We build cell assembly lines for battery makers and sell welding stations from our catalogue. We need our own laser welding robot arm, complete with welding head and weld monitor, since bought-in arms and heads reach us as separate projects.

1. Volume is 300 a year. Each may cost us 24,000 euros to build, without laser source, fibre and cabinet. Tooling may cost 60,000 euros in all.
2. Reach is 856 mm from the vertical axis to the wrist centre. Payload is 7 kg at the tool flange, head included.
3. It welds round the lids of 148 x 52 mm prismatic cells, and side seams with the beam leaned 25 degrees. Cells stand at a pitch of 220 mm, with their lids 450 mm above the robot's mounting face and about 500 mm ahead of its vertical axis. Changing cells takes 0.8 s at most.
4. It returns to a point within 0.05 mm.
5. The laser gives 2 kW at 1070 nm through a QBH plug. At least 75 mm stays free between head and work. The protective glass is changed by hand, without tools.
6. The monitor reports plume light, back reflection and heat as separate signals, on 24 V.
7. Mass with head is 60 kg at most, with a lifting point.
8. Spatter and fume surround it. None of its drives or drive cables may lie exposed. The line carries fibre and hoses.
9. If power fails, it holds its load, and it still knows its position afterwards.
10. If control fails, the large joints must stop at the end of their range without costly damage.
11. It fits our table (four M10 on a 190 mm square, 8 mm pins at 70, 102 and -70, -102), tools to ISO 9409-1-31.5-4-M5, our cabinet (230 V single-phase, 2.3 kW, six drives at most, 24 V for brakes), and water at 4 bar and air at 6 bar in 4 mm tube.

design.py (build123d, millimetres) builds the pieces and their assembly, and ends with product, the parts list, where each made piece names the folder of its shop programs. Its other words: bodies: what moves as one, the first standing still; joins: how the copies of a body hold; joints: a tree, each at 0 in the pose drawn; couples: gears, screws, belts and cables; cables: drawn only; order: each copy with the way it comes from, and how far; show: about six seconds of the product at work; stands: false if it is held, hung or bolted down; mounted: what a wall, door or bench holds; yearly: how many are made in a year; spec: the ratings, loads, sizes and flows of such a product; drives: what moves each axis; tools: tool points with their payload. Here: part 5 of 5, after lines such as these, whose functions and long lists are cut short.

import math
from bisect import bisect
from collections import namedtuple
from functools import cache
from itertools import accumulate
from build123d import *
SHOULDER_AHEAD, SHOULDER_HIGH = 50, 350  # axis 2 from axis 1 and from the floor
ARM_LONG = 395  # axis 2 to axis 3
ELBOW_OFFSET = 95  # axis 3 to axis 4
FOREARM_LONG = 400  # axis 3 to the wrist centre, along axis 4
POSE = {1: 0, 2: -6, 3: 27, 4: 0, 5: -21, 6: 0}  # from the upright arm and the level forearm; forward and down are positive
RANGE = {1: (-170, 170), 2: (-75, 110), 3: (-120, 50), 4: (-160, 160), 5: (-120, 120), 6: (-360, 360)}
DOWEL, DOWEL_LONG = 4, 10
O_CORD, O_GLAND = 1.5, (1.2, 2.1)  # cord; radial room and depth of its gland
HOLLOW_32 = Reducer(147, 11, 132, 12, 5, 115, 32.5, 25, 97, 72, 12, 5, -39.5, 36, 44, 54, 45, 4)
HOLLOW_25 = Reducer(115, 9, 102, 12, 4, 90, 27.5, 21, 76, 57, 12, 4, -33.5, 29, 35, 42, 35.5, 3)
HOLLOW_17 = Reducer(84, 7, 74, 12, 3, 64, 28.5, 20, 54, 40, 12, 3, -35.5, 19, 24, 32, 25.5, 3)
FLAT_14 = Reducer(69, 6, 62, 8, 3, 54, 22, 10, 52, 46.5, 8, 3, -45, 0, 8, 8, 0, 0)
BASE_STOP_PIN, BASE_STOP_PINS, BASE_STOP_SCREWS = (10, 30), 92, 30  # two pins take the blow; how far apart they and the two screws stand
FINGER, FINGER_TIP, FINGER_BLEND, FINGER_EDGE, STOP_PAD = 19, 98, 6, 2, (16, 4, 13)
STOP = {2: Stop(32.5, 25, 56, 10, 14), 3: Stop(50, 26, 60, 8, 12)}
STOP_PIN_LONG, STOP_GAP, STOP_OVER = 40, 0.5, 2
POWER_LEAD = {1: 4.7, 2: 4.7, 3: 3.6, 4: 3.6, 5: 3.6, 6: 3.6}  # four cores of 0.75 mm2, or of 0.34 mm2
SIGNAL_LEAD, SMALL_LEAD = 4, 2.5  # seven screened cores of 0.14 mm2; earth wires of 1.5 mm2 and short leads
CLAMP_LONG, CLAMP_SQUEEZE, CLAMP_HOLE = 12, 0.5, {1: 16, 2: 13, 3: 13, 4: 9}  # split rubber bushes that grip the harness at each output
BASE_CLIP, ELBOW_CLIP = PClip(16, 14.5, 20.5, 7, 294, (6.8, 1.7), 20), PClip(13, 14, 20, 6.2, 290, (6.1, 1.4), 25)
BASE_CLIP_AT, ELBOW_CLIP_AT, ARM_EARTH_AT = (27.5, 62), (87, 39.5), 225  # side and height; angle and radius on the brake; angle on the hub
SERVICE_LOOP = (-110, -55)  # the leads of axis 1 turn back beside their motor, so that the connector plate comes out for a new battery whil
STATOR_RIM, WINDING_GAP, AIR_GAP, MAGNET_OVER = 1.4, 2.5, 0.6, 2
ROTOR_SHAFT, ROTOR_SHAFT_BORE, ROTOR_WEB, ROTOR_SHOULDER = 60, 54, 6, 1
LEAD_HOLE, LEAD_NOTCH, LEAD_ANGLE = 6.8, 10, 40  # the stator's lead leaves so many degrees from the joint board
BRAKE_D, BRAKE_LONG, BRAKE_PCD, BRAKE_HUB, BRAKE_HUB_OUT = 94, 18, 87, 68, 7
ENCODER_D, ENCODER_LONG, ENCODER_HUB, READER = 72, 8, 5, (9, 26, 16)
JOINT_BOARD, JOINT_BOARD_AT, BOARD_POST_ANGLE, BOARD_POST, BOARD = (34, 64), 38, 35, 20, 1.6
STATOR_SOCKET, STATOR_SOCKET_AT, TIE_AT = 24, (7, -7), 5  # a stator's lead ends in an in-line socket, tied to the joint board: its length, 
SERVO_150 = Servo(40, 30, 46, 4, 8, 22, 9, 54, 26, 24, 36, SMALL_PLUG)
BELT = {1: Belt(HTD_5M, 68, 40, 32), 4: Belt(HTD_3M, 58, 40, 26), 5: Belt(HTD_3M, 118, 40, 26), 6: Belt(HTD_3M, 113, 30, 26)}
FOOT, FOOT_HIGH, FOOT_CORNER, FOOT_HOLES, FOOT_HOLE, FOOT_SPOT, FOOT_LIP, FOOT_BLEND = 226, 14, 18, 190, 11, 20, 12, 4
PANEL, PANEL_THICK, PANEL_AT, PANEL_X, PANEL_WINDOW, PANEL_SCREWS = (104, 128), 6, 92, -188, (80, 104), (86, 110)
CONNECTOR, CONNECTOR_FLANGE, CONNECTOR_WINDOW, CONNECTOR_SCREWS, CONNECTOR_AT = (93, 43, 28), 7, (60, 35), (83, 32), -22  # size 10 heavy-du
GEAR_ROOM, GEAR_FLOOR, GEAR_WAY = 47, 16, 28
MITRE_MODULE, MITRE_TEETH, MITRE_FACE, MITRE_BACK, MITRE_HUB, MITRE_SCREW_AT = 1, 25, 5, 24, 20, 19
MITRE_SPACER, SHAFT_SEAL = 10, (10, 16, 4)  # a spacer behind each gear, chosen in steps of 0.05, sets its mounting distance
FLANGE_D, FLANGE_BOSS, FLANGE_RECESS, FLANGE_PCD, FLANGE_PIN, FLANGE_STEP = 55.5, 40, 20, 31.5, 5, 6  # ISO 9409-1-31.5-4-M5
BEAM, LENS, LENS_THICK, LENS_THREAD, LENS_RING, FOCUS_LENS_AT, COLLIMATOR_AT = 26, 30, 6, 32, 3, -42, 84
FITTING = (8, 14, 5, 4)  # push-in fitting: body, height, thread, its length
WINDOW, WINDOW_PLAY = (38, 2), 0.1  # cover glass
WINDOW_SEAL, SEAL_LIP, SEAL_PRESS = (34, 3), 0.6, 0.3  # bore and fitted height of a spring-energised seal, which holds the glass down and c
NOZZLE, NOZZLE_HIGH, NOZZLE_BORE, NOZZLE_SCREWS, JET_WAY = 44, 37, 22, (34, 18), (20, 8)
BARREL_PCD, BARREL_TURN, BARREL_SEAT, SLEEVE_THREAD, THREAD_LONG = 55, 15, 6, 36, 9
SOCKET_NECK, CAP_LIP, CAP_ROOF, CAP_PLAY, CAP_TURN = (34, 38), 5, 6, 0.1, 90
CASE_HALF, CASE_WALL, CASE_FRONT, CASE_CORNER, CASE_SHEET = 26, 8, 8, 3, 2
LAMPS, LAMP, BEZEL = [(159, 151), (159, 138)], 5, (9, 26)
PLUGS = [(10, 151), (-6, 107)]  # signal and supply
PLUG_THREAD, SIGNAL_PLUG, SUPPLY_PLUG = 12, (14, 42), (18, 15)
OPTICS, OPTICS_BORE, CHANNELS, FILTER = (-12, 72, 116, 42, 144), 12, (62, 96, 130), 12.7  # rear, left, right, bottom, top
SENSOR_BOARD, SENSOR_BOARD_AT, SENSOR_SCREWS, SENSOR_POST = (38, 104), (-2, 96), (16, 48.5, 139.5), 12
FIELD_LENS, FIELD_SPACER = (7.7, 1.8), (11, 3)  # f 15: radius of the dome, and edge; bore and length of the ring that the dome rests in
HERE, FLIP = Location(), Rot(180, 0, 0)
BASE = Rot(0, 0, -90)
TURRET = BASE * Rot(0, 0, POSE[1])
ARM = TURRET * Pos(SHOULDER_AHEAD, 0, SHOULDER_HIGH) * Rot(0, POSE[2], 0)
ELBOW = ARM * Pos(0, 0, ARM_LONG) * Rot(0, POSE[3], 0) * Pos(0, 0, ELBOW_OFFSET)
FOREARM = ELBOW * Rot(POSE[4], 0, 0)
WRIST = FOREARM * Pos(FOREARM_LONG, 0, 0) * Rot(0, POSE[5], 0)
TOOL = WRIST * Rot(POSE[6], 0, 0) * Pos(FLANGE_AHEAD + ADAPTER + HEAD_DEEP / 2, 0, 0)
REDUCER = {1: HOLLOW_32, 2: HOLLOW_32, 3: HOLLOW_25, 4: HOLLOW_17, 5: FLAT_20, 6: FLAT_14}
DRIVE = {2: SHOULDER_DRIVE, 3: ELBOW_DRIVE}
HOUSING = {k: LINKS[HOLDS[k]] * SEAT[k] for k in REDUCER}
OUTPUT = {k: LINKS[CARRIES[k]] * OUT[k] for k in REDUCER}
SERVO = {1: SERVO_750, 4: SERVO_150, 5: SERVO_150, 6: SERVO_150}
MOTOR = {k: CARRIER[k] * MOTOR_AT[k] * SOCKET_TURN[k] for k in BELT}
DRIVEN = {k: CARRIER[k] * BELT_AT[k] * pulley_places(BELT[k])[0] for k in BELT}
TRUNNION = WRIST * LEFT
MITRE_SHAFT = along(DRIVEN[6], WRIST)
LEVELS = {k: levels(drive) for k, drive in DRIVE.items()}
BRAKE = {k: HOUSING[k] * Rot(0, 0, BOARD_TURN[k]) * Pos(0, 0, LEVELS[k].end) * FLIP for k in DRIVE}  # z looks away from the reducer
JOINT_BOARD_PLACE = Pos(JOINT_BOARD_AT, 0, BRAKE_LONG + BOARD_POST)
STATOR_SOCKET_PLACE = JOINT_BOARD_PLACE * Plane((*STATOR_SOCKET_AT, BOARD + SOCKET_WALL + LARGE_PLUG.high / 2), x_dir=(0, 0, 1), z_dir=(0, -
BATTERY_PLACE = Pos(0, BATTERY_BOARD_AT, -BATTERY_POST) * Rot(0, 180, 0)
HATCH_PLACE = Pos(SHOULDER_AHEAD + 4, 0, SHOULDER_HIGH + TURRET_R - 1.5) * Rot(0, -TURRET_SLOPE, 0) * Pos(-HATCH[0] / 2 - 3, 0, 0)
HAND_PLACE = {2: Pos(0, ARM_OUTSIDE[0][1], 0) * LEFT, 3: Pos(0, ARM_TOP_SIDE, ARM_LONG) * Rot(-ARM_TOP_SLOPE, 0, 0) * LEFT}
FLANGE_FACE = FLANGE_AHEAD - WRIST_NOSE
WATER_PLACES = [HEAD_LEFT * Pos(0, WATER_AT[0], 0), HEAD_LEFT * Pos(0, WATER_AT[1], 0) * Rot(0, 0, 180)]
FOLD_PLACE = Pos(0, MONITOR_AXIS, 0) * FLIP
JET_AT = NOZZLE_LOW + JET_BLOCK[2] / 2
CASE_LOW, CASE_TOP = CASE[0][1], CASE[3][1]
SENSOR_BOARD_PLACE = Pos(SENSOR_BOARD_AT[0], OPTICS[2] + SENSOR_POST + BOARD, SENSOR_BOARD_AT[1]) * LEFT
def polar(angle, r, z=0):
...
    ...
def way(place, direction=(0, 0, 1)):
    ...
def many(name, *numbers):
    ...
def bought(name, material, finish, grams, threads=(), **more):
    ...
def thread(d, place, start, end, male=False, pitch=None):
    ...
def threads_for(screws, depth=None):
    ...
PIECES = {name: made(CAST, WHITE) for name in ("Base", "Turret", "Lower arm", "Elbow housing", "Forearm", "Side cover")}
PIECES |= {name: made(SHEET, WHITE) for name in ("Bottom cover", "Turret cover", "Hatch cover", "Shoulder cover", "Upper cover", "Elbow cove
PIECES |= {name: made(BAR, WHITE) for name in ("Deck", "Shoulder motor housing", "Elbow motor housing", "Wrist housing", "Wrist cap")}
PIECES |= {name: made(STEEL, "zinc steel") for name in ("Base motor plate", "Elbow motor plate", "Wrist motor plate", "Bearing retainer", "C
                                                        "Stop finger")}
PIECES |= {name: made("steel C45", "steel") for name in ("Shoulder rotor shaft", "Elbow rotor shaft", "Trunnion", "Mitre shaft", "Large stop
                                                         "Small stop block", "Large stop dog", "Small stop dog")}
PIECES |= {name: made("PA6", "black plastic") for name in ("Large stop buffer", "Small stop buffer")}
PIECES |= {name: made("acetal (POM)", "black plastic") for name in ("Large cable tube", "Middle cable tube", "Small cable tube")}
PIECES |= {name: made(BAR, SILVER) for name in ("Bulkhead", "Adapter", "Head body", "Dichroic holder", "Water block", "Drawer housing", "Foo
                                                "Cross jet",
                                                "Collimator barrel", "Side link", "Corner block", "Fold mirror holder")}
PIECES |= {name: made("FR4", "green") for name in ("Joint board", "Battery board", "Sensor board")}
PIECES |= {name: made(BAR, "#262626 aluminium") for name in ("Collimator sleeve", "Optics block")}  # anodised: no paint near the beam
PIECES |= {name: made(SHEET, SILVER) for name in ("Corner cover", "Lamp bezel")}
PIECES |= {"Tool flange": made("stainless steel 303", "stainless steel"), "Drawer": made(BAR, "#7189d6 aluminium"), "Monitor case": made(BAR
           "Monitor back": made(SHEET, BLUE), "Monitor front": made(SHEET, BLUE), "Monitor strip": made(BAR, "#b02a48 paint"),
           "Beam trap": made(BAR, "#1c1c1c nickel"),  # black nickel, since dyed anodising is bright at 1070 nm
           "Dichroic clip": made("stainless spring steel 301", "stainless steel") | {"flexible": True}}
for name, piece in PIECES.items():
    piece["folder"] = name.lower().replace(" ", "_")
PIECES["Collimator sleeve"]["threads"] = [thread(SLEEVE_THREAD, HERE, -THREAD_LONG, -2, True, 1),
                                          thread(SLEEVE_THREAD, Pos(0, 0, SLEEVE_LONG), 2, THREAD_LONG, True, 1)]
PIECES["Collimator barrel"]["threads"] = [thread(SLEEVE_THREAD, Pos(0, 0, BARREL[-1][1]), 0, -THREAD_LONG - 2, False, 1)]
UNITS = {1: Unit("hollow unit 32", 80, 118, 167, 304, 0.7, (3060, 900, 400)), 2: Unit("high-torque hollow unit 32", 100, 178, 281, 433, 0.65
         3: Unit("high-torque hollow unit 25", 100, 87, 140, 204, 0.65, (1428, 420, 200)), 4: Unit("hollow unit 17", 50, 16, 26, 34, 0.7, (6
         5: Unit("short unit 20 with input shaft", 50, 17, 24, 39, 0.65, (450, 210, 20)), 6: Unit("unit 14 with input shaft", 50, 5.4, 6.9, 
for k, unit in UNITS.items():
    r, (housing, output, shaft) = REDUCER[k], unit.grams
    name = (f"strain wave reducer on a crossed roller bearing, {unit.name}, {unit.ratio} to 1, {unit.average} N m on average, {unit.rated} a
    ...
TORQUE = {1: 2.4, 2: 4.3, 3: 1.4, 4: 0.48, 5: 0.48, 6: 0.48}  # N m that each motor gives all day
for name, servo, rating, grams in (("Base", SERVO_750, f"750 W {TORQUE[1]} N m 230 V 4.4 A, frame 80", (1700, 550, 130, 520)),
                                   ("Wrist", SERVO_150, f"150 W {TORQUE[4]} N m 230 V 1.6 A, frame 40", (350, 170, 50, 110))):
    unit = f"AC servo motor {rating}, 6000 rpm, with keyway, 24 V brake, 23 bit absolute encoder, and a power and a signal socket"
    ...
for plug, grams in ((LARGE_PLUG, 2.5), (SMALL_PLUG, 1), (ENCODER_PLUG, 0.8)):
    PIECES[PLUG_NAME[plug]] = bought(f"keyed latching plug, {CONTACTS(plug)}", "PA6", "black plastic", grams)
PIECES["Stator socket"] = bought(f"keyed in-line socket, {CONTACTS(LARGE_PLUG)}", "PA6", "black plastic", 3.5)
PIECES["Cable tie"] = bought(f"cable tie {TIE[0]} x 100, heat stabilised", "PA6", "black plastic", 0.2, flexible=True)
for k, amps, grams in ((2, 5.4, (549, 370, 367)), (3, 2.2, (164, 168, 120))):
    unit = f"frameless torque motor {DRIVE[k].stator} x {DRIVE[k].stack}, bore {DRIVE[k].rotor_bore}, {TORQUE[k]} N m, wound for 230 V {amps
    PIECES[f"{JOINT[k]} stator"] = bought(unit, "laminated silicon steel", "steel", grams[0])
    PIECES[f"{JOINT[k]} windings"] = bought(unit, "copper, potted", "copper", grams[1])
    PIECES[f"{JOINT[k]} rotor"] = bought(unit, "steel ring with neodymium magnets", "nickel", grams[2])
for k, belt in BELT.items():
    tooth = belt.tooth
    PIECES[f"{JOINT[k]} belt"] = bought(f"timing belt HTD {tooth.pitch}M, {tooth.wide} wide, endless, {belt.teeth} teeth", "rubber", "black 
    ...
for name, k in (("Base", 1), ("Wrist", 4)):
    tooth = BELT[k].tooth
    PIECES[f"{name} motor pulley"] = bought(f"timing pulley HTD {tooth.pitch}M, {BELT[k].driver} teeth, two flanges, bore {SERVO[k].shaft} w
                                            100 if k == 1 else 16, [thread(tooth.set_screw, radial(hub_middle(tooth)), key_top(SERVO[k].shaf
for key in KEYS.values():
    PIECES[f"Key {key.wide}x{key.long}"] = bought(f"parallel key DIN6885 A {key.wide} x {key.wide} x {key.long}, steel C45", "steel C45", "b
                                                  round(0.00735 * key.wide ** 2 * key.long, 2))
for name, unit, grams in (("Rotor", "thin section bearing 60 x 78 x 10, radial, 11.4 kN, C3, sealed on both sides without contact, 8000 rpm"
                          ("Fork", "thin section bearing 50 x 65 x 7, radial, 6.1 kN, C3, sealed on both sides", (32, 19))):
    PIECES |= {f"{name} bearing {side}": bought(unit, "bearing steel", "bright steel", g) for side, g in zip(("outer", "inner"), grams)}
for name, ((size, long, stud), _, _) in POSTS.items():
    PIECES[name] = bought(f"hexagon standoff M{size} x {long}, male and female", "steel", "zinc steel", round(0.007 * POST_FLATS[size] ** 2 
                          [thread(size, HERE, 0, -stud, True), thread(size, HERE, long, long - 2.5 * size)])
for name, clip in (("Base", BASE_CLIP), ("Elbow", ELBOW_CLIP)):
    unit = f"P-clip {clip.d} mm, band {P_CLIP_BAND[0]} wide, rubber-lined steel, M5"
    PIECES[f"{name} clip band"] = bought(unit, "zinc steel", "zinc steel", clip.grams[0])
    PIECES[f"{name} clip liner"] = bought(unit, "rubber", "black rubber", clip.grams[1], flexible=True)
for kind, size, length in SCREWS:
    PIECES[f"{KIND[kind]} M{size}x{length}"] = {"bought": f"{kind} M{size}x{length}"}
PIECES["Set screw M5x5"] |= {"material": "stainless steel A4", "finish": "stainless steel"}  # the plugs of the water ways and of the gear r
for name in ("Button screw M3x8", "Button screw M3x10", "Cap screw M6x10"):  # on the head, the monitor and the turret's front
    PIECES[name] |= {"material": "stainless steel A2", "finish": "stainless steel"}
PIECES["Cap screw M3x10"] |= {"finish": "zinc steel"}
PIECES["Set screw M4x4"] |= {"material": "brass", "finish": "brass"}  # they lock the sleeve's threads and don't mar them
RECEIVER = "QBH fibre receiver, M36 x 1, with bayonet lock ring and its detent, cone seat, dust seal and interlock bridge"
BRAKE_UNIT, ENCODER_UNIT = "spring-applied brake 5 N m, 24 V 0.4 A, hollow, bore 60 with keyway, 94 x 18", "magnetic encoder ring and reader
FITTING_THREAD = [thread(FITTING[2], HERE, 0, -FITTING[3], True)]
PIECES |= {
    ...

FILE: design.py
    "Fibre socket": bought(RECEIVER, "aluminium", "#262626 aluminium", 100,
                           [thread(SLEEVE_THREAD, HERE, 0, THREAD_LONG + 2, False, 1),
                            thread(SLEEVE_LOCK.size, SLEEVE_LOCKS[1] * SLEEVE_LOCK.places[0], -SLEEVE_LOCK.length, 0.5)]),
    "Fibre lock ring": bought(RECEIVER, "stainless steel", "stainless steel", 250), "Interlock bridge": bought(RECEIVER, "phosphor bronze", "gold", 0.3),
    "Cover glass seal": bought(f"spring-energised PTFE face seal for a {WINDOW[0]} cover glass, bore {WINDOW_SEAL[0]}, {WINDOW_SEAL[1] + SEAL_PRESS} high when free",
                               "PTFE", "#f0f0ee plastic", 1, flexible=True),
    "Reflection attenuator": bought("reflective neutral density glass 12.7 x 1, OD 4, fused silica", "glass", "clear", 0.3),
    "Robot connector": bought("heavy-duty power inlet socket for the supply from the cabinet, size 10 bulkhead housing with its gasket, "
                              "20 contacts for 500 V 16 A, 36 for signals and an earth terminal", "aluminium", "grey paint", 210),
    **{f"{name} cable clamp": bought(f"split cable grommet for a {tube_bore(REDUCER[k]):g} bore, hole {CLAMP_HOLE[k]}", "rubber", "black rubber", grams)
       for k, name, grams in ((1, "Large", 7), (2, "Middle", 8), (3, "Small", 4), (4, "Forearm", 1.6))},
    "Bent earth lug": bought("ring terminal M4, bent 90 degrees", "copper", "tin", 0.8),
    "Earth lug": bought("ring terminal M4", "copper", "tin", 0.8), "Lock washer": bought("toothed lock washer DIN 6797 A 4.3", "spring steel", "zinc steel", 0.1),
    "Small earth lug": bought("ring terminal M3", "copper", "tin", 0.5),
    "Small lock washer": bought("toothed lock washer DIN 6797 A 3.2", "spring steel", "zinc steel", 0.1),
    "Fork plug": bought("blanking grommet for a 50 hole", "rubber", "#e4e4e2 plastic", 6),
    "Large O-ring": {"bought": f"ORING {HOLLOW_32.body}x{O_CORD}"}, "Middle O-ring": {"bought": f"ORING {HOLLOW_25.body}x{O_CORD}"},
    "Small O-ring": {"bought": f"ORING {HOLLOW_17.body}x{O_CORD}"}, "Flange O-ring": {"bought": f"ORING {FLAT_14.body}x{O_CORD}"},
    "Trunnion O-ring": {"bought": f"ORING {GEAR_ROOM}x{O_CORD}"},
    "Shaft seal": bought("rotary shaft seal {} x {} x {}, FKM".format(*SHAFT_SEAL), "rubber FKM", "black rubber", 0.8),
    "Mitre spacer": bought("hardened and ground spacer sleeve 8 x 10 x 5.5, in lengths graded by 0.05", "bearing steel", "bright steel", 1.2),
    "Wave spring": bought("bearing preload wave spring for a 78 bore, 5 high when free, 130 N at 3", "spring steel", "blackened steel", 5, flexible=True),
    "Brake": bought(BRAKE_UNIT, "steel", "zinc steel", 380,
                    [*(thread(3, post, 0, -8) for post in BOARD_POSTS), thread(5, ELBOW_CLIP_POST, 0, -10), *threads_for(READER_BOLTS), *threads_for(JOINT_EARTH)]),
    "Brake disc": bought(BRAKE_UNIT, "steel", "dark grey steel", 150, [thread(3, radial(BRAKE_SET), key_top(ROTOR_SHAFT), BRAKE_HUB / 2)]),
    "Encoder ring": bought(ENCODER_UNIT, "steel", "dark grey steel", 60, [thread(3, radial(ENCODER_SET), key_top(ROTOR_SHAFT), BRAKE_HUB / 2)]),
    "Encoder reader": bought(ENCODER_UNIT, "zinc", "black plastic", 18),
    "Mitre bearing outer": {"bought": "BEARING 688"}, "Mitre bearing inner": {"bought": "BEARING 688"},
    "Circlip": bought("internal circlip DIN 472 16 x 1", "spring steel", "blackened steel", 0.6, flexible=True),
    "Mitre gear": bought("mitre gear, module 1, 25 teeth, bore 8 with keyway, hardened", "alloy steel", "blackened steel", 30,
                         [thread(4, radial(MITRE_SCREW_AT), key_top(SERVO_150.shaft), MITRE_HUB / 2)]),
    "Dowel": {"bought": f"ISO2338 {DOWEL}x{DOWEL_LONG}"}, "Tool pin": {"bought": f"ISO2338 {FLANGE_PIN}x{DOWEL_LONG}"},
    **{name: bought(f"hardened dowel pin {d} m6 x {long}, steel, ISO 8734", "bearing steel", "bright steel", round(0.00616 * d * d * long, 1))
       for name, d, long in (("Stop pin", STOP[2].pin, STOP_PIN_LONG), ("Small stop pin", STOP[3].pin, STOP_PIN_LONG), ("Base stop pin", *BASE_STOP_PIN))},
    "Stop pad": bought("polyurethane buffer pad {} x {} x {}, 95 Shore A".format(*STOP_PAD), "polyurethane rubber", "black rubber", 1),
    "Dichroic": bought("dichroic plate 28 x 40 x 2, for 45 degrees, transmits 1070 nm", "glass", "clear", 5),
    "Fold mirror": bought("silvered mirror 28 x 40 x 2", "glass", "chrome", 5),
    "Focusing lens": bought("fused silica lens 30, f 200", "glass", "clear", 10), "Collimating lens": bought("fused silica lens 30, f 100", "glass", "clear", 10),
    "Lens ring": bought("lens retaining ring M32 x 1", "aluminium", "black paint", 2.2, [thread(LENS_THREAD, HERE, 0, LENS_RING, True, 1)]),
    "Cover glass": bought("fused silica cover glass {} x {}".format(*WINDOW), "glass", "clear", 5),
    "Straight fitting": bought("push-in fitting M5, tube 4", "brass", "nickel", 4, FITTING_THREAD),
    "Angled fitting": bought("angled push-in fitting M5, tube 4", "brass", "nickel", 6, FITTING_THREAD),
    "Field lens": bought("plano-convex lens 12.7, f 15, 5.1 thick, back focus 11.6", "glass", "clear", 1.2),
    "Lens spacer": bought(f"lens spacer ring {FILTER} x {FIELD_SPACER[0]} x {FIELD_SPACER[1]}", "aluminium", "#262626 aluminium", 0.3),
    "Fault lamp": bought("red panel lamp 5 mm, 2 V 10 mA", "PC", "#8a2450 plastic", 0.4),
    "Ready lamp": bought("green panel lamp 5 mm, 2 V 10 mA", "PC", "#38c070 plastic", 0.4),
    "Signal socket": bought("round push-pull panel socket M12 x 1, 4 poles", "brass", "chrome", 30, [thread(PLUG_THREAD, HERE, 0, -CASE_WALL, True, 1)]),
    "Supply socket": bought("round panel socket M12 x 1, 2 poles, 24 V 2 A", "brass", "dark grey paint", 15, [thread(PLUG_THREAD, HERE, 0, -CASE_WALL, True, 1)]),
}
BANDS = {"Plume": "350 to 700 nm", "Reflection": "1060 to 1090 nm", "Heat": "1200 to 1800 nm"}  # from the lowest channel up
for name, band in BANDS.items():
    PIECES[f"{name} splitter"] = bought(f"{'gold mirror' if name == 'Heat' else 'dichroic plate'} 18 x 20 x 1.5, reflects {band} at 45 degrees", "glass",
                                        "clear", 1.3)
    PIECES[f"{name} filter"] = bought(f"band-pass filter 12.7 x 2, {band}", "glass", "clear", 0.7)
SPLITTERS, FILTERS, FIELD_LENSES = [f"{name} splitter-1" for name in BANDS], [f"{name} filter-1" for name in BANDS], many("Field lens", 1, 2, 3)
FIELD_SPACERS = many("Lens spacer", 1, 2, 3)


def reducer(k):
    return [f"{JOINT[k]} reducer {part}-1" for part in ("housing", "output", "input")]


def servo(k):
    return [f"Base servo {part}-1" if k == 1 else f"Wrist servo {part}-{k - 3}" for part in ("stator", "brake", "encoder", "rotor")]


MOTOR_PULLEY = {1: "Base motor pulley-1", 4: "Wrist motor pulley-1", 5: "Wrist motor pulley-2", 6: "Wrist motor pulley-3"}
MOTOR_PLATE = {1: "Base motor plate-1", 4: "Elbow motor plate-1", 5: "Wrist motor plate-1", 6: "Wrist motor plate-2"}
O_RING = {1: "Large O-ring-1", 2: "Large O-ring-2", 3: "Middle O-ring-1", 4: "Small O-ring-1", 6: "Flange O-ring-1"}
TUBE = {1: "Large cable tube-1", 2: "Large cable tube-2", 3: "Middle cable tube-1", 4: "Small cable tube-1"}
CLAMP = {1: "Large cable clamp-1", 2: "Middle cable clamp-1", 3: "Small cable clamp-1", 4: "Forearm cable clamp-1"}
STOP_BLOCKS = {k: [f"{size} stop block-1", *many(f"{size} stop buffer", 1, 2)] for k, size in ((2, "Large"), (3, "Small"))}
STOP_DOGS = {2: ["Large stop dog-1", *many("Stop pin", 1, 2)], 3: ["Small stop dog-1", *many("Small stop pin", 1, 2)]}
ONE = "{}-1".format
BODIES = {
    "base": [*map(ONE, ["Base", "Deck", "Bottom cover", "Connector plate", "Robot connector", "Earth lug", "Lock washer", "Battery board", "Stop finger",
                       "Base clip band", "Base clip liner"]), *many("Base stop pin", 1, 2), *many("Stop pad", 1, 2)],
    "turret": [*map(ONE, ["Turret", "Turret cover", "Hatch cover"])],
    "lower arm": [*map(ONE, ["Lower arm", "Shoulder cover", "Upper cover", "Bent earth lug"]), "Lock washer-2"],
    "elbow": [*map(ONE, ["Elbow housing", "Elbow cover", "Bulkhead", "Elbow clip band", "Elbow clip liner"])],
    "forearm": [*map(ONE, ["Forearm", "Fork plug", "Bearing retainer", "Fork bearing outer"]), *many("Side cover", 1, 2)],
    "wrist": [*map(ONE, ["Wrist housing", "Wrist cap", "Trunnion", "Trunnion O-ring", "Shaft seal", "Fork bearing inner", "Circlip"]), *many("Mitre bearing outer", 1, 2)],
    "tool": [*map(ONE, ["Tool flange", "Tool pin", "Adapter", "Head body", "Dichroic holder", "Dichroic", "Focusing lens", "Collimating lens", "Angled fitting",
                        "Drawer housing", "Drawer",
                        "Cover glass", "Foot block", "Nozzle", "Cross jet", "Collimator barrel", "Collimator sleeve", "Fibre socket", "Side link", "Corner block",
                        "Fold mirror holder", "Interlock bridge", "Corner cover", "Lamp bezel", "Reflection attenuator", "Cover glass seal", "Beam trap",
                        "Fold mirror", "Monitor case", "Monitor back", "Monitor front", "Monitor strip", "Optics block", "Sensor board", "Fault lamp", "Ready lamp",
                        "Signal socket", "Supply socket"]),
             *many("Lens ring", 1, 2), *many("Water block", 1, 2), *many("Straight fitting", 1, 2, 3, 4, 5), *SPLITTERS, *FILTERS, *FIELD_LENSES,
             *many("Dichroic clip", 1, 2), *FIELD_SPACERS],
    "lock ring": ["Fibre lock ring-1"],
    "mitre shaft": ["Mitre shaft-1", "Mitre gear-2", "Mitre spacer-2", "Flange pulley-1", *many("Mitre bearing inner", 1, 2)],
}
for k in REDUCER:
    housing, output, shaft = reducer(k)
    BODIES[HOLDER_BODY[k]] += [housing, *([O_RING[k]] if k in O_RING else []), *STOP_BLOCKS.get(k, [])]
    BODIES[OUTPUT_BODY[k]] += [output, *([TUBE[k], CLAMP[k]] if k in TUBE else []), *STOP_DOGS.get(k, [])]
    BODIES[f"input {k}"] = [shaft, *([f"{JOINT[k]} pulley-1"] if k in (1, 4, 5) else ["Mitre gear-1", "Mitre spacer-1"] if k == 6 else [])]
for k in BELT:
    BODIES[HOLDER_BODY[min(k, 5)]] += [*servo(k)[:3], PLUG_COPY["power", k], PLUG_COPY["signal", k], MOTOR_PLATE[k], f"{JOINT[k]} belt-1"]
    BODIES[f"rotor {k}"] = [servo(k)[3], MOTOR_PULLEY[k]]
for k in DRIVE:
    BODIES[HOLDER_BODY[k]] += [f"{JOINT[k]} {part}-1" for part in ("motor housing", "stator", "windings")] + [f"{part}-{k - 1}"
        for part in ("Rotor bearing outer", "Wave spring", "Brake", "Encoder reader", "Joint board", "Small earth lug", "Small lock washer", "Stator socket",
                     "Cable tie")] + [PLUG_COPY["power", k]]
    BODIES[f"input {k}"] += [f"{JOINT[k]} {part}-1" for part in ("rotor", "rotor shaft")] + [f"{part}-{k - 1}"
        for part in ("Rotor bearing inner", "Brake disc", "Encoder ring")]
for n, (body, _, _) in enumerate(DOWELS, 1):
    BODIES[body].append(f"Dowel-{n}")
for name, (_, _, body, _, _) in KEYED.items():
    BODIES[body].append(KEY_COPY[name])
for name, (_, bodies, _) in POSTS.items():
    for n, body in enumerate(bodies, 1):
        BODIES[body].append(f"{name}-{n}")
for name, (body, _) in SETS.items():
    BODIES[body] += SCREW_COPIES[name]

# Stators and magnet rings are bonded with epoxy, the fork bearing with a retaining compound that lets go when warmed, the monitor's glasses with optical cement
JOINS = [[TUBE[k], link, "press"] for k, link in ((1, "Turret-1"), (2, "Lower arm-1"), (3, "Lower arm-1"), (4, "Forearm-1"))]
JOINS += [[CLAMP[k], TUBE[k], "press"] for k in CLAMP]
JOINS += [[f"Dowel-{n}", piece, "press"] for n, (_, piece, _) in enumerate(DOWELS, 1)]
JOINS += [join for n in (1, 2) for join in ([f"Base stop pin-{n}", "Deck-1", "press"], [f"Stop pad-{n}", "Stop finger-1", "glue"])]
JOINS += [[pin, piece, "press"] for dog, *pins in STOP_DOGS.values() for pin in pins for piece in (dog, "Lower arm-1")]
JOINS += [[buffer, stop, "press"] for stop, *buffers in STOP_BLOCKS.values() for buffer in buffers]
for k in DRIVE:
    housing, shaft = f"{JOINT[k]} motor housing-1", f"{JOINT[k]} rotor shaft-1"
    JOINS += [[f"{JOINT[k]} stator-1", housing, "glue"], [f"{JOINT[k]} rotor-1", shaft, "glue"], [f"Rotor bearing inner-{k - 1}", shaft, "press"]]
JOINS += [[plug, f"Stator socket-{k - 1}" if k in DRIVE else servo(k)[2], "snap"] for (_, k), plug in PLUG_COPY.items()]
JOINS += [[f"Cable tie-{n}", f"{piece}-{n}", "tie"] for n in (1, 2) for piece in ("Stator socket", "Joint board")]
JOINS += [["Fork bearing inner-1", "Trunnion-1", "press"], ["Fork bearing outer-1", "Forearm-1", "glue"], ["Fork plug-1", "Forearm-1", "snap"],
          ["Tool pin-1", "Adapter-1", "press"], ["Circlip-1", "Trunnion-1", "snap"], ["Shaft seal-1", "Trunnion-1", "press"],
          *([f"Mitre bearing inner-{n}", "Mitre shaft-1", "press"] for n in (1, 2)),
          ["Lamp bezel-1", "Monitor case-1", "glue"], ["Fold mirror-1", "Fold mirror holder-1", "glue"], ["Fault lamp-1", "Monitor case-1", "glue"],
          ["Ready lamp-1", "Monitor case-1", "glue"], ["Cover glass seal-1", "Drawer-1", "press"], ["Beam trap-1", "Dichroic holder-1", "press"],
          *([glass, "Optics block-1", "glue"] for glass in [*SPLITTERS, *FILTERS, "Reflection attenuator-1", *FIELD_LENSES])]


def hinge(name, on, moves, place, direction=(0, 0, 1), **more):
    return {"name": name, "type": "hinge", "on": on, "moves": moves, "at": at(place), "axis": way(place, direction), **more}


SENSE = {1: 1, 2: -1, 3: -1, 4: 1, 5: -1, 6: 1}  # each axis against its reducer's z
# The ranges are the bare arm's. With this head on it, the controller holds axis 5 to -95 and +95: beyond them the fibre socket, the monitor and the nozzle meet the forearm
# While the monitor's corner looks at the elbow housing, axis 5 stops at -90 (axis 6 at 20 to 70) or at +90 (axis 6 at -160 to -110), in either turn of axis 6;
# with axis 5 beyond 90 on that side, axis 6 stops short of that sector
JOINTS = [hinge(f"axis {k}", LINK_NAMES[k - 1], LINK_NAMES[k], HOUSING[k], (0, 0, SENSE[k]), range=[limit - POSE[k] for limit in RANGE[k]]) for k in REDUCER]
JOINTS += [hinge(f"input {k}", HOLDER_BODY[k], f"input {k}", HOUSING[k], (0, 0, SENSE[k])) for k in REDUCER]
JOINTS += [hinge(f"rotor {k}", HOLDER_BODY[min(k, 5)], f"rotor {k}", MOTOR[k]) for k in BELT]
JOINTS += [hinge("mitre shaft", "wrist", "mitre shaft", MITRE_SHAFT),
           hinge("fibre lock", "tool", "lock ring", LOCK_RING_AT, range=[0, CAP_TURN], holds_by=["Fibre lock ring-1", "Fibre socket-1"])]
COUPLES = [{"follows": f"input {k}", "drive": f"axis {k}", "ratio": UNITS[k].ratio * (1 if k == 3 else -1), "between": [reducer(k)[2], reducer(k)[1]], "unit": True}
           for k in REDUCER]
COUPLES += [{"follows": "mitre shaft", "drive": "input 6", "ratio": -1, "between": ["Mitre gear-2", "Mitre gear-1"]}]
# Motor 6 also turns when axis 5 does, since its belt ends on that axis; its couple counts only the turn of axis 6
COUPLES += [{"follows": f"rotor {k}", "drive": f"input {k}" if k < 6 else "mitre shaft", "between": [MOTOR_PULLEY[k], f"{JOINT[k]} pulley-1"],
             "belt": f"{JOINT[k]} belt-1"} for k in BELT]
PEAK, SPEED = {1: 250, 2: 380, 3: 150, 4: 32, 5: 32, 6: 17}, {1: 300, 2: 250, 3: 300, 4: 450, 5: 450, 6: 600}  # the controller's limits: N m, degrees a second
BELT_EFFICIENCY, MEAN_RPM = 0.97, 1000  # of a reducer's input, over a welding cycle


def rated(k):
    """The motor through belt and reducer, but no more than gives the reducer its rated life."""
    unit, belt = UNITS[k], BELT_EFFICIENCY * BELT[k].driven / BELT[k].driver if k in BELT else 1
    return math.floor(min(unit.average, unit.rated * (2000 / MEAN_RPM) ** (1 / 3), TORQUE[k] * belt * unit.ratio * unit.efficiency))


DRIVES = [{"joint": f"axis {k}", "by": [f"{JOINT[k]} stator-1", f"{JOINT[k]} rotor-1"] if k in DRIVE else servo(k)[::3], "rated": rated(k), "peak": PEAK[k],
           "speed": SPEED[k], "brake": True,
           **({"with": "axis 5"} if k == 6 else {})} for k in REDUCER]


# ---- Order of assembly
# Screws and set screws go in with thread locker, the water plugs with sealant; covers, collars and the cross jet lie on a film of flange sealant, which isn't drawn
# The gear room of the wrist is filled with semi-fluid gear grease before its plug goes in
# The finished harness is threaded through the tubes, one plug after another, before the covers go on; its split grommets are pushed in with it, and its clips are closed round it
# To take off the forearm or change the belt of axis 4, the four wrist leads are unplugged under the side covers and drawn back into the elbow
def put(copies, place=None, travel=30, direction=(0, 0, 1)):
    return {"put": [copies] if isinstance(copies, str) else copies, **({"from": way(place, direction), "travel": travel} if place else {})}


def back(copies, place, travel=30):
    return put(copies, place, travel, (0, 0, -1))


def screw(*names, travel=0):
    return [put(SCREW_COPIES[name], SETS[name][1].places[0], travel or SETS[name][1].length + 2) for name in names]


def posts(name, *numbers):
    return put(many(name, *numbers), POSTS[name][2][numbers[0] - 1], 12)


def dowels(name):
    return put(DOWEL_COPIES[name], DOWELS[int(DOWEL_COPIES[name][0].split("-")[1]) - 1][2], DOWEL_LONG)


def group(name, *steps):
    return {"group": name, "steps": list(steps)}


def key_in(name):
    return put(KEY_COPY[name], KEY_AT[name], 8)


def plug_in(k):
    plug, place = PLUG_AT["power", k]
    if k in DRIVE:
        return {"put": [PLUG_COPY["power", k]], "path": [way(place, move) for move in ((0, 0, plug.deep + 1), (1, 0, 0), (0, 10, 0), (30, 0, 0))]}
    return put([PLUG_COPY[kind, k] for kind in sockets(SERVO[k])], place, plug.deep + 2)


def servo_group(k):
    """The endless belt is hung on the motor's pulley, slides onto the flangeless one as the motor goes in, and is tensioned by the motor's plate."""
    return group(f"servo {k}", put(servo(k)), put(MOTOR_PLATE[k], MOTOR[k], 40), *screw(f"motor {k}"), key_in(f"motor pulley {k}"),
                 put(MOTOR_PULLEY[k], MOTOR[k], 40), *screw(f"motor pulley {k}"), {"put": [f"{JOINT[k]} belt-1"], "in_place": "wound"})


def bolt_down(k):
    stop, *buffers = STOP_BLOCKS[k]
    return [*screw(f"flange {k}"), put(stop, HOUSING[k], 20), *screw(f"stop {k}"), put(buffers, HOUSING[k], 20)]

def belt_drive(k, plate, count):
    """A hollow reducer and its servo on their common plate."""
    return [servo_group(k), group(f"drive {k}", put(plate), put(O_RING[k], HOUSING[k], 10), put(reducer(k), HOUSING[k], 50), *screw(f"flange {k}"),
                                  back(f"{JOINT[k]} pulley-1", HOUSING[k]),
                                  *screw(f"pulley {k}"), posts(f"Motor {k} standoff", *range(1, count + 1)), back(f"@servo {k}", HOUSING[k], 60),
                                  *screw(f"plate {k}"))]


def direct_drive(k):
    """The groups of a direct drive: its rotor, and the whole drive, ready to go into its casting."""
    name, n, place = JOINT[k], k - 1, HOUSING[k]
    ring_on = back if DRIVE[k].rotor_bore > ROTOR_SHAFT else put
    return [group(f"rotor {k}", put(f"{name} rotor shaft-1"), ring_on(f"{name} rotor-1", place, 90), put(reducer(k), place, 20), *screw(f"shaft {k}")),
            group(f"drive {k}", put(f"{name} motor housing-1"), put([f"{name} stator-1", f"{name} windings-1"], place, 100),
                  put(O_RING[k], place, 30), put(f"@rotor {k}", place, 150), back([f"Rotor bearing outer-{n}", f"Rotor bearing inner-{n}"], place, 50),
                  back(f"Wave spring-{n}", place, 40), key_in(f"brake {k}"), back([f"Brake-{n}", f"Brake disc-{n}"], place, 40), *screw(f"brake {k}", f"brake hub {k}"),
                  back(f"Encoder ring-{n}", place, 15), *screw(f"encoder ring {k}"), back(f"Encoder reader-{n}", place, 20), *screw(f"reader {k}"))]


def joint_board(k):
    return [put(f"Small lock washer-{k - 1}", BRAKE[k], 10), put(f"Small earth lug-{k - 1}", BRAKE[k], 10), *screw(f"earth {k}"),
            posts("Joint board standoff", 2 * k - 3, 2 * k - 2),
            {"put": [f"Joint board-{k - 1}"], "path": [way(BRAKE[k], move) for move in ((0, 0, 3), (-JOINT_BOARD_AT, 0, 0), (0, 0, 50))]},
            *screw(f"joint board {k}"), put(f"Stator socket-{k - 1}", BRAKE[k], 10), {"put": [f"Cable tie-{k - 1}"], "in_place": "wound"}, plug_in(k)]


def clip_on(name, clip):
    return [posts(f"{name} clip standoff", 1), put([f"{name} clip band-1", f"{name} clip liner-1"], CLIP_AT[clip], 10), *screw(f"{name.lower()} clip")]


def in_head(copies, direction, travel=30):
    return put(copies, TOOL, travel, direction)


X, Y, Z = (1, 0, 0), (0, 1, 0), (0, 0, 1)
BACK_X, BACK_Y, BACK_Z = (-1, 0, 0), (0, -1, 0), (0, 0, -1)
ORDER = [
    put("Base-1"), dowels("deck"), *belt_drive(1, "Deck-1", 4), put("@drive 1", BASE, 200), *screw("deck"), plug_in(1),
    put(many("Base stop pin", 1, 2), BASE, 20), put("Stop finger-1", BASE, 20), *screw("stop 1"), put(many("Stop pad", 1, 2), BASE, 20),
    group("turret", put("Turret-1"), back(TUBE[1], OUTPUT[1], 50)), dowels(1), put("@turret", BASE, 160),
    *screw("output 1"), put(CLAMP[1], BASE, 200),
    *direct_drive(2), put("@drive 2", HOUSING[2], 130), *bolt_down(2), *joint_board(2),
    group("lower arm", put("Lower arm-1"), *(back(copies, OUTPUT[2], 35) for dog, *pins in STOP_DOGS.values() for copies in (pins, dog)),
          back([TUBE[2], TUBE[3]], OUTPUT[2], 25)), dowels(2), put("@lower arm", OUTPUT[2], 160),
    *screw("output 2", travel=130), put(CLAMP[2], OUTPUT[2], 130), put("Lock washer-2", OUTPUT[2], 130), put("Bent earth lug-1", OUTPUT[2], 130),
    *screw("arm earth", travel=130),
    *direct_drive(3), group("elbow", put("Elbow housing-1"), put("@drive 3", HOUSING[3], 130), *bolt_down(3), *joint_board(3), *clip_on("Elbow", ELBOW_CLIP), dowels(3)),
    back("@elbow", OUTPUT[3], 150), *screw("output 3", travel=130), put(CLAMP[3], OUTPUT[3], 130),
    *belt_drive(4, "Bulkhead-1", 3), put("@drive 4", HOUSING[4], 180), *screw("bulkhead"), plug_in(4),
    group("forearm", put("Forearm-1"), back(TUBE[4], OUTPUT[4], 25)), dowels(4), put("@forearm", OUTPUT[4], 80), *screw("output 4"),
    put(CLAMP[4], OUTPUT[4], 160), put("Fork plug-1", OUTPUT[4], 140),
    put("Wrist housing-1", OUTPUT[4], 110), group("reducer 5", put(reducer(5)), dowels(5)), back("@reducer 5", HOUSING[5], 35),
    *screw("flange 5", "output 5"),
    group("mitre shaft", put("Mitre shaft-1"), back(["Mitre bearing outer-1", "Mitre bearing inner-1"], TRUNNION),
          put(["Mitre bearing outer-2", "Mitre bearing inner-2"], TRUNNION)),
    group("trunnion", put("Trunnion-1"), put("@mitre shaft", TRUNNION, 40), put("Circlip-1", TRUNNION, 20), back("Shaft seal-1", TRUNNION),
          back("Mitre spacer-2", TRUNNION), {"put": [KEY_COPY["mitre 2"]], "path": [way(MITRE_SHAFT, move) for move in ((3, 0, 0), (0, 0, -15))]},
          back("Mitre gear-2", TRUNNION), *screw("mitre 2")),
    put("Trunnion O-ring-1", TRUNNION), put("@trunnion", TRUNNION, 45), *screw("trunnion"), put(["Fork bearing outer-1", "Fork bearing inner-1"], TRUNNION),
    put("Bearing retainer-1", TRUNNION), *screw("retainer"),
    group("reducer 6", put(reducer(6)), back("Mitre spacer-1", HOUSING[6]), key_in("mitre 1"), back("Mitre gear-1", HOUSING[6]), *screw("mitre 1")),
    put(O_RING[6], HOUSING[6], 10), put("@reducer 6", HOUSING[6], 55), *screw("flange 6", "grease"),
    dowels(6), put("Tool flange-1", OUTPUT[6], 10), *screw("output 6"), put("Wrist cap-1", HOUSING[6]), *screw("wrist cap"),
    *(step for k in (5, 6) for step in (key_in(f"pulley {k}"), put(f"{JOINT[k]} pulley-1", DRIVEN[k], 20), *screw(f"pulley {k}"), servo_group(k),
                                        put(f"@servo {k}", MOTOR[k], 120), *screw(f"plate {k}"), plug_in(k))),
    put("Side cover-1", TRUNNION), put("Side cover-2", TRUNNION, 30, BACK_Z), *screw("side cover 5", "side cover 6"),
    put("Elbow cover-1", ELBOW * ELBOW_LID_PLACE, 10), put("Upper cover-1", ARM * HAND_PLACE[3], 10), put("Shoulder cover-1", ARM * HAND_PLACE[2], 10),
    put("Turret cover-1", TURRET * TURRET_LID_PLACE, 10),
    put("Hatch cover-1", TURRET * HATCH_PLACE, 10), *screw("elbow cover", "hand hole 3", "hand hole 2", "turret cover", "hatch", "turret plug", "eye"),
    group("connector plate", put("Connector plate-1"), put("Robot connector-1", PANEL_AT_BASE), *screw("connector"), back("Lock washer-1", PANEL_AT_BASE, 10),
          back("Earth lug-1", PANEL_AT_BASE, 10), *screw("earth"), posts("Board standoff", 1, 2, 3, 4), back("Battery board-1", PANEL_AT_BASE, 10),
          *screw("battery board"), *clip_on("Base", BASE_CLIP)),
    put("@connector plate", PANEL_AT_BASE, 50), *screw("connector plate"), back("Bottom cover-1", BASE, 10), *screw("bottom"),
    group("optics", put("Optics block-1"), in_head(SPLITTERS, BACK_X), in_head(FILTERS, Y), in_head("Reflection attenuator-1", Y), in_head(FIELD_SPACERS, Y),
          in_head(FIELD_LENSES, Y), posts("Sensor board standoff", 1, 2, 3, 4), in_head("Sensor board-1", Y), *screw("sensor board")),
    group("monitor", put("Monitor case-1"), in_head("@optics", BACK_X, 50), *screw("optics"), in_head(["Signal socket-1", "Supply socket-1"], Z),
          in_head(["Fault lamp-1", "Ready lamp-1"], X), in_head("Lamp bezel-1", X),
          in_head("Monitor front-1", X), in_head("Monitor strip-1", X), *screw("strip"), in_head("Monitor back-1", BACK_X), *screw("monitor back")),
    group("fold mirror", put("Fold mirror holder-1"), back("Fold mirror-1", TOOL * FOLD_PLACE * MIRROR_PLACE, 10)),
    group("corner", put("Corner block-1"), in_head("@fold mirror", Y, 55), *screw("fold"), dowels("corner"), in_head("Side link-1", BACK_Y), *screw("corner")),
    group("dichroic", put("Dichroic holder-1"), in_head("Beam trap-1", Y, 50), back("Dichroic-1", TOOL * MIRROR_PLACE, 10),
          *(step for k, place in enumerate(CLIP_PLACES, 1) for step in (back(f"Dichroic clip-{k}", TOOL * place, 10), *screw(f"clip {k}")))),
    group("collimator", put("Collimator barrel-1"), in_head("Collimating lens-1", BACK_Z), in_head("Lens ring-2", BACK_Z)),
    group("drawer", put("Drawer-1"), in_head("Cover glass-1", Z), in_head("Cover glass seal-1", Z)),
    group("foot", put("Foot block-1"), dowels("foot")), group("nozzle", put("Nozzle-1"), dowels("nozzle")),
    group("cross jet", put("Cross jet-1"), in_head("Angled fitting-1", Z), in_head("Straight fitting-5", Z)),
    group("head", put("Head body-1"), in_head("Focusing lens-1", BACK_Z, 45), in_head("Lens ring-1", BACK_Z, 45), in_head("@dichroic", BACK_Y, 55),
          *screw("dichroic"),
          in_head(many("Water block", 1, 2), BACK_Y), *screw("water 1", "water 2", "water plug 1", "water plug 2"), in_head(many("Straight fitting", 1, 2), Z),
          in_head(many("Straight fitting", 3, 4), BACK_Z),
          in_head("@collimator", Z), *screw("barrel"), in_head("Collimator sleeve-1", Z), *screw("sleeve lock", travel=12),
          in_head(["Fibre socket-1", "Fibre lock ring-1", "Interlock bridge-1"], Z), *screw("socket lock"),
          dowels("housing"), in_head("Drawer housing-1", BACK_Z), in_head("@foot", BACK_Z), *screw("stack"), in_head("@nozzle", BACK_Z), *screw("nozzle"),
          in_head("@cross jet", BACK_Y), *screw("jet"), in_head("@drawer", X, 60), *screw("drawer"),
          dowels("link"), in_head("@corner", Y), *screw("link"), in_head("@monitor", Y), *screw("monitor"), in_head("Corner cover-1", BACK_Z, 10), *screw("corner cover")),
    group("adapter", put("Adapter-1"), in_head("Tool pin-1", BACK_X, 10), dowels("adapter")), in_head("@adapter", X), *screw("tool"), in_head("@head", X), *screw("adapter"),
]


# ---- Cables
def lay(corners_, spreads):
    """Points and directions along (body, point) corners. At each, spreads gives the cable's place in its bundle and the radius of the bend."""
    points = [Vector(point) for _, point in corners_]
    ways = [(b - a).normalized() for a, b in zip(points, points[1:])]
    side = ways[0].cross(Vector(0.01, 0, 1)).normalized()
    through_ = []

    def note(n, point, direction):
        shift = side * spreads[n][0][0] + direction.cross(side) * spreads[n][0][1]
        through_.append([corners_[n][0], [round(v, 2) for v in point + shift], [round(v, 4) for v in direction]])

    note(0, points[0], ways[0])
    for n in range(1, len(points) - 1):
        angle = ways[n - 1].get_angle(ways[n])
        reach = spreads[n][1] * math.tan(math.radians(angle) / 2)
        note(n, points[n] - ways[n - 1] * reach, ways[n - 1])
        if angle > 1:
            side = side.rotate(Axis((0, 0, 0), ways[n - 1].cross(ways[n])), angle)
            note(n, points[n] + ways[n] * reach, ways[n])
    note(len(points) - 1, points[-1], ways[-1])
    return through_


def way_points(body, place, *points):
    return [(body, at(place, point)) for point in points]


def cable(d, finish, corners_, spreads=()):
    """Past the corners that have spreads it runs alone."""
    return {"d": d, "finish": finish, "through": lay(corners_, [*spreads, *[((0, 0), 3.2 * d)] * len(corners_)])}


def bundle(first, earths):
    """The leads of the axes from first on, in a ring round the earth wires: each one's place, and the radius of the bundle's bends."""
    leads = {(kind, k): d for k in range(first, 7) for kind, d in (("power", POWER_LEAD[k]), ("signal", SIGNAL_LEAD))}
    girth, count = sum(leads.values()), len(leads)
    outer = girth / count / 2 * (1 + 1 / math.sin(math.pi / count))
    places = {name: polar(360 * (run - d / 2) / girth, outer - d / 2) for (name, d), run in zip(leads.items(), accumulate(leads.values()))}
    places |= {("earth", link): polar(360 * n / len(earths), 0.6 * SMALL_LEAD) for n, link in enumerate(earths)}
    return {name: (place, outer + 2.7 * max(leads.values())) for name, place in places.items()}


EARTH = "green and yellow rubber"
PLUG_TOP, JOINT_PLUG_TOP = BOARD + 6, BOARD + 10
BATTERY_PLUG = (0, -12)
SENSOR_PLUGS = {"signal": (8, 20), "supply": (-10, 20), "fault": (-8, -12), "ready": (8, -12)}  # on the back of the sensor board
INSERT, BASE_RUN, ELBOW_RUN = PANEL_X + 8, PANEL_X + BASE_CLIP.post + clip_centre(BASE_CLIP), BRAKE_LONG + ELBOW_CLIP.post + clip_centre(ELBOW_CLIP)
TRUNK = [  # each stretch of the harness, and what lies in it
    (way_points("base", BASE, *((x, y, BASE_CLIP_AT[1]) for x, y in ((INSERT, 0), (BASE_RUN, 0), (BASE_RUN, 55))), (-20, 55, 45), (0, 0, 45), (0, 0, 85))
     + way_points("turret", TURRET, (0, 0, 250), (0, 0, 284)), bundle(2, LINK_NAMES[1:4])),
    (way_points("turret", TURRET, (0, 65, 284), (SHOULDER_AHEAD, 65, SHOULDER_HIGH)) + way_points("lower arm", ARM, (0, -180, 0), (0, -180, ARM_LONG))
     + way_points("elbow", BRAKE[3], (0, 0, ELBOW_RUN), polar(ELBOW_CLIP_AT[0], 70, ELBOW_RUN)), bundle(3, LINK_NAMES[2:4])),
    (way_points("elbow", ELBOW, (60, 0, 0)) + way_points("forearm", FOREARM, (207, 0, 0)), bundle(5, ())),
]


def harness(kind, k, tail, leaves=None):
    """A lead from the robot connector, along the trunk as far as corner number leaves, and on by itself."""
    d, finish = {"power": (POWER_LEAD.get(k), "#e07018 rubber"), "signal": (SIGNAL_LEAD, "#3a8a4a rubber"), "earth": (SMALL_LEAD, EARTH)}[kind]
    run = [(corner, spreads[kind, k]) for corners_, spreads in TRUNK if (kind, k) in spreads for corner in corners_][:leaves]
    return cable(d, finish, [corner for corner, _ in run] + tail, [spread for _, spread in run])


def plug_end(kind, k, straight):
    """Into the back of its plug."""
    plug, place = PLUG_AT[kind, k]
    return way_points(HOLDER_BODY[min(k, 5)], place * Pos(0, 0, plug.out), (0, 0, straight), (0, 0, 0))


def service_loop(kind, side):
    """From the robot connector along the side of motor 1, down, and back to its plug."""
    start, high, apart = -22, 77, 3 * side
    run, aside, low = BASE_RUN + apart, SERVICE_LOOP[1] + apart, (BASE.inverse() * PLUG_AT[kind, 1][1]).position.Z
    return way_points("base", BASE, (INSERT, start + apart, high), (run, start + apart, high), (run, aside, high), (SERVICE_LOOP[0], aside, high),
                      (SERVICE_LOOP[0], aside, low), (run, aside, low)) + plug_end(kind, 1, 26 - 4 * side)


def board_end(k, plug, *approach):
    return way_points(HOLDER_BODY[k], BRAKE[k] * JOINT_BOARD_PLACE * Pos(*JOINT_PLUGS[plug], JOINT_PLUG_TOP), *approach, (0, 0, 0))


def lug_end(k, *approach):
    return way_points(HOLDER_BODY[k], BRAKE[k] * JOINT_EARTH.places[0] * Pos(EARTH_LUG * JOINT_EARTH.size, 0, 0.9), *approach, (9, 0, 0), (0, 0, 0))


# Supply, from the cabinet through the robot connector. The cabinet holds the fuses, and the two-channel stop relay that cuts the drives' torque and the brakes' 24 V.
#   325 V link, six servo drives, 2.3 kW: motor 1 at 4.4 A (13 A peak), motor 2 at 5.4 A (13 A), motor 3 at 2.2 A (6 A), motors 4 to 6 at 1.6 A (4.8 A)
#   24 V, 3 A, one output of each drive: six brakes at 0.3 to 0.4 A
#   5 V, 1 A, each drive's encoder input: six encoders on RS-485; 3.6 V from the battery board keeps their turns
#   Each axis has a power lead with phases and earth, and a screened signal lead with the brake and encoder pairs. Those of axes 1, 4, 5 and 6 end in two
#   plugs on the servo, whose earth contact earths its frame and with it the link. On axes 2 and 3 the power lead plugs straight into the stator's own lead,
#   so that the link's voltage is on no board; the signal lead ends on a joint board, whose two leads reach brake and encoder reader.
#   Turret, lower arm and elbow each have an earth wire of their own, from the connector's earth terminal to a lug.
#   24 V, 0.2 A, from the line to the monitor's supply socket: the sensor board and its two lamps; its three signals leave by the signal socket.
CABLES = []
for kind, side in (("power", 1), ("signal", -1)):
    CABLES += [harness(kind, 1, service_loop(kind, side)),
               harness(kind, 4, plug_end(kind, 4, 30)), *(harness(kind, k, plug_end(kind, k, 26)) for k in (5, 6))]
CABLES += [harness("power", 2, way_points("turret", TURRET, (-28, 58, 290)) + plug_end("power", 2, 25)),
           harness("signal", 2, way_points("turret", TURRET, (-16, 60, 294)) + board_end(2, "signal", (9, -30, 3))),
           harness("power", 3, way_points("elbow", BRAKE[3], *(polar(angle, r, 49) for angle, r in ((130, 68), (185, 61), (230, 61), (275, 61)))) + plug_end("power", 3, 21)),
           harness("signal", 3, board_end(3, "signal", (34, 50, 8), (10, 20, 4))),
           harness("earth", "turret", way_points("turret", TURRET, (0, 42, 290)) + lug_end(2)),
           harness("earth", "lower arm", way_points("lower arm", OUTPUT[2], (0, 0, 62))
                   + way_points("lower arm", ARM * ARM_EARTH.places[0] * Pos(1.6 * ARM_EARTH.size, 0, 0), (0, 0, 26), (0, 0, EARTH_LUG * ARM_EARTH.size / 2)), 10),
           harness("earth", "elbow", way_points("elbow", BRAKE[3], polar(125, 58, 44), polar(180, 56, 40), polar(235, 54, 30)) + lug_end(3))]


def drive_leads(k):
    """From the stator to its socket, and from brake and encoder reader to the joint board."""
    drive, body, level = DRIVE[k], HOLDER_BODY[k], LEVELS[k].end - LEVELS[k].bearing - 4
    reader, over = READER_PLACE.position, BRAKE_LONG + BOARD_POST + JOINT_PLUG_TOP
    stator = way_points(body, BRAKE[k], *(polar(LEAD_ANGLE, r, level) for r in (drive.stator / 2 - STATOR_RIM - 1, drive.neck / 2 + 3.2 * POWER_LEAD[k])))
    socket = way_points(body, BRAKE[k] * STATOR_SOCKET_PLACE * Pos(0, 0, -STATOR_SOCKET), (0, 0, -26), (0, 0, 0))
    runs = {"brake": [polar(-105, BRAKE_PCD / 2, BRAKE_LONG), polar(-105, BRAKE_PCD / 2, over)],
            "encoder": [(reader.X, reader.Y, BRAKE_LONG + READER[2]), (reader.X, reader.Y, over)]}
    return [cable(POWER_LEAD[k], "black rubber", stator + socket),
            *(cable(SMALL_LEAD, "black rubber", way_points(body, BRAKE[k], *run) + board_end(k, plug)) for plug, run in runs.items())]


def monitor_lead(plug, *run, d=2, finish="grey rubber", aside=0):
    x, z = SENSOR_PLUGS[plug]
    end = (SENSOR_BOARD_AT[0] + x, SENSOR_BOARD_PLACE.position.Y + PLUG_TOP - BOARD, SENSOR_BOARD_AT[1] + z)
    return cable(d, finish, way_points("tool", TOOL, *run, end), [((aside, 0), 3.2 * d + abs(aside))] * (len(run) + 1))


CABLES += [lead for k in DRIVE for lead in drive_leads(k)]
CABLES += [cable(SMALL_LEAD, "red rubber", way_points("base", PANEL_AT_BASE * BATTERY_PLACE, (*BATTERY_PLUG, PLUG_TOP), (BATTERY_PLUG[0], -36, PLUG_TOP))
                 + way_points("base", PANEL_AT_BASE, (-BATTERY_PLUG[0], CONNECTOR_AT + 14, -8)))]
CABLES += [monitor_lead("signal", (*PLUGS[0], CASE_TOP - CASE_WALL), (*PLUGS[0], 157), (10, 139, 146)),
           monitor_lead("supply", (*PLUGS[1], CASE_TOP - CASE_WALL), (*PLUGS[1], 157), (-12, 138, 157)),
           *(monitor_lead(lamp, (CASE_HALF - CASE_FRONT, y, z), (x, y, z), d=1.2, finish=finish, aside=side)
             for lamp, (y, z), x in zip(("fault", "ready"), LAMPS, (1, 5)) for finish, side in (("red rubber", 1), ("black rubber", -1)))]
CABLES += [cable(SMALL_LEAD, EARTH, way_points("base", PANEL_AT_BASE * EARTH_SCREW.places[0], (24, 20, 7), (24, 20, 18), (24, 0, 18), (24, 0, 1.4),
                                               (EARTH_LUG * EARTH_SCREW.size, 0, 1.4)))]


# ---- Show
def reach(ahead, aside, up, lean=0):
    centre = (BASE.inverse() * WRIST).position + Vector(ahead, aside, up)
    turn, out, high = math.atan2(centre.Y, centre.X), math.hypot(centre.X, centre.Y) - SHOULDER_AHEAD, centre.Z - SHOULDER_HIGH
    span, fore = math.hypot(out, high), math.hypot(FOREARM_LONG, ELBOW_OFFSET)
    shoulder = math.atan2(out, high) - math.acos((ARM_LONG ** 2 + span ** 2 - fore ** 2) / (2 * ARM_LONG * span))
    pitch = math.atan2(ARM_LONG * math.cos(shoulder) - high, out - ARM_LONG * math.sin(shoulder)) + math.atan2(ELBOW_OFFSET, FOREARM_LONG)
    turn, shoulder, pitch = map(math.degrees, (turn, shoulder, pitch))
    wrist = (Rot(0, 0, turn) * Rot(0, pitch, 0)).inverse() * Rot(lean, 0, 0)
    x, y, z = (Vector(way(wrist, direction)) for direction in (X, Y, Z))
    angles = [turn, shoulder, pitch - shoulder, *map(math.degrees, (math.atan2(-x.Y, x.Z), -math.acos(x.X), math.atan2(-y.X, -z.X)))]
    return {f"axis {k}": round(angle - POSE[k], 1) for k, angle in enumerate(angles, 1)}


CELL, CELL_PITCH = (148, 52), 220
SEAM = [(0, -CELL[0] / 2), (0, -CELL[0]), (-CELL[1], -CELL[0]), (-CELL[1], -CELL[0] / 2), (-CELL[1], 0), (0, 0)]
SHOW = [{"move": reach(*corner, 0), "seconds": 0.35, "steady": True} for corner in SEAM]
SHOW += [{"move": reach(0, CELL_PITCH - 80, 20, -25), "seconds": 0.7}, {"move": reach(-CELL[1], CELL_PITCH - 80, 20, -25), "seconds": 0.5, "steady": True},
         {"move": {"axis 1": 50, "axis 2": 25, "axis 3": -86, "axis 4": 0, "axis 5": 61, "axis 6": 0}, "seconds": 1.4}, {"move": reach(0, 0, 0), "seconds": 1.4}]

PAYLOAD, TOOL_POINT = 7, at(OUTPUT[6], (0, 0, FLANGE_FACE))
MOUTH = (0, 0, FITTING[1] / 4)  # in the bore of a fitting
FLOWS = [{"of": "water", "bar": 4, "in": at(TOOL * place * WATER_FITTINGS[0], MOUTH), "out": at(TOOL * place * WATER_FITTINGS[1], MOUTH), "bore": 2.5}
         for place in WATER_PLACES]
FLOWS += [{"of": "air", "bar": 6, "in": at(TOOL * JET_FITTINGS[0], MOUTH), "out": at(TOOL, (0, NOZZLE / 2 - 2, JET_AT)), "bore": 1}]

product = {
    "name": "Six-axis laser welding robot, 7 kg",
    "yearly": 300,
    "pieces": PIECES,
    "bodies": BODIES,
    "joins": JOINS,
    "joints": JOINTS,
    "couples": COUPLES,
    "drives": DRIVES,
    "tools": [{"on": "Tool flange-1", "at": TOOL_POINT, "payload_kg": PAYLOAD}],  # the arm's rating, of which the head as drawn takes 4.8 kg
    "cables": CABLES,
    "order": ORDER,
    "show": SHOW,
    "stands": False,
    "mounted": ["Base-1"],
    "spec": {"grams": 50000,
             "mates": [["Tool flange-1", f"PCD {FLANGE_PCD}"], ["Base-1", f"holes {FOOT_HOLES}"]],
             "loads": [{"on": "Tool flange-1", "newtons": round(9.81 * PAYLOAD), "way": [0, 0, -1], "at": TOOL_POINT}],
             "flows": FLOWS},
}
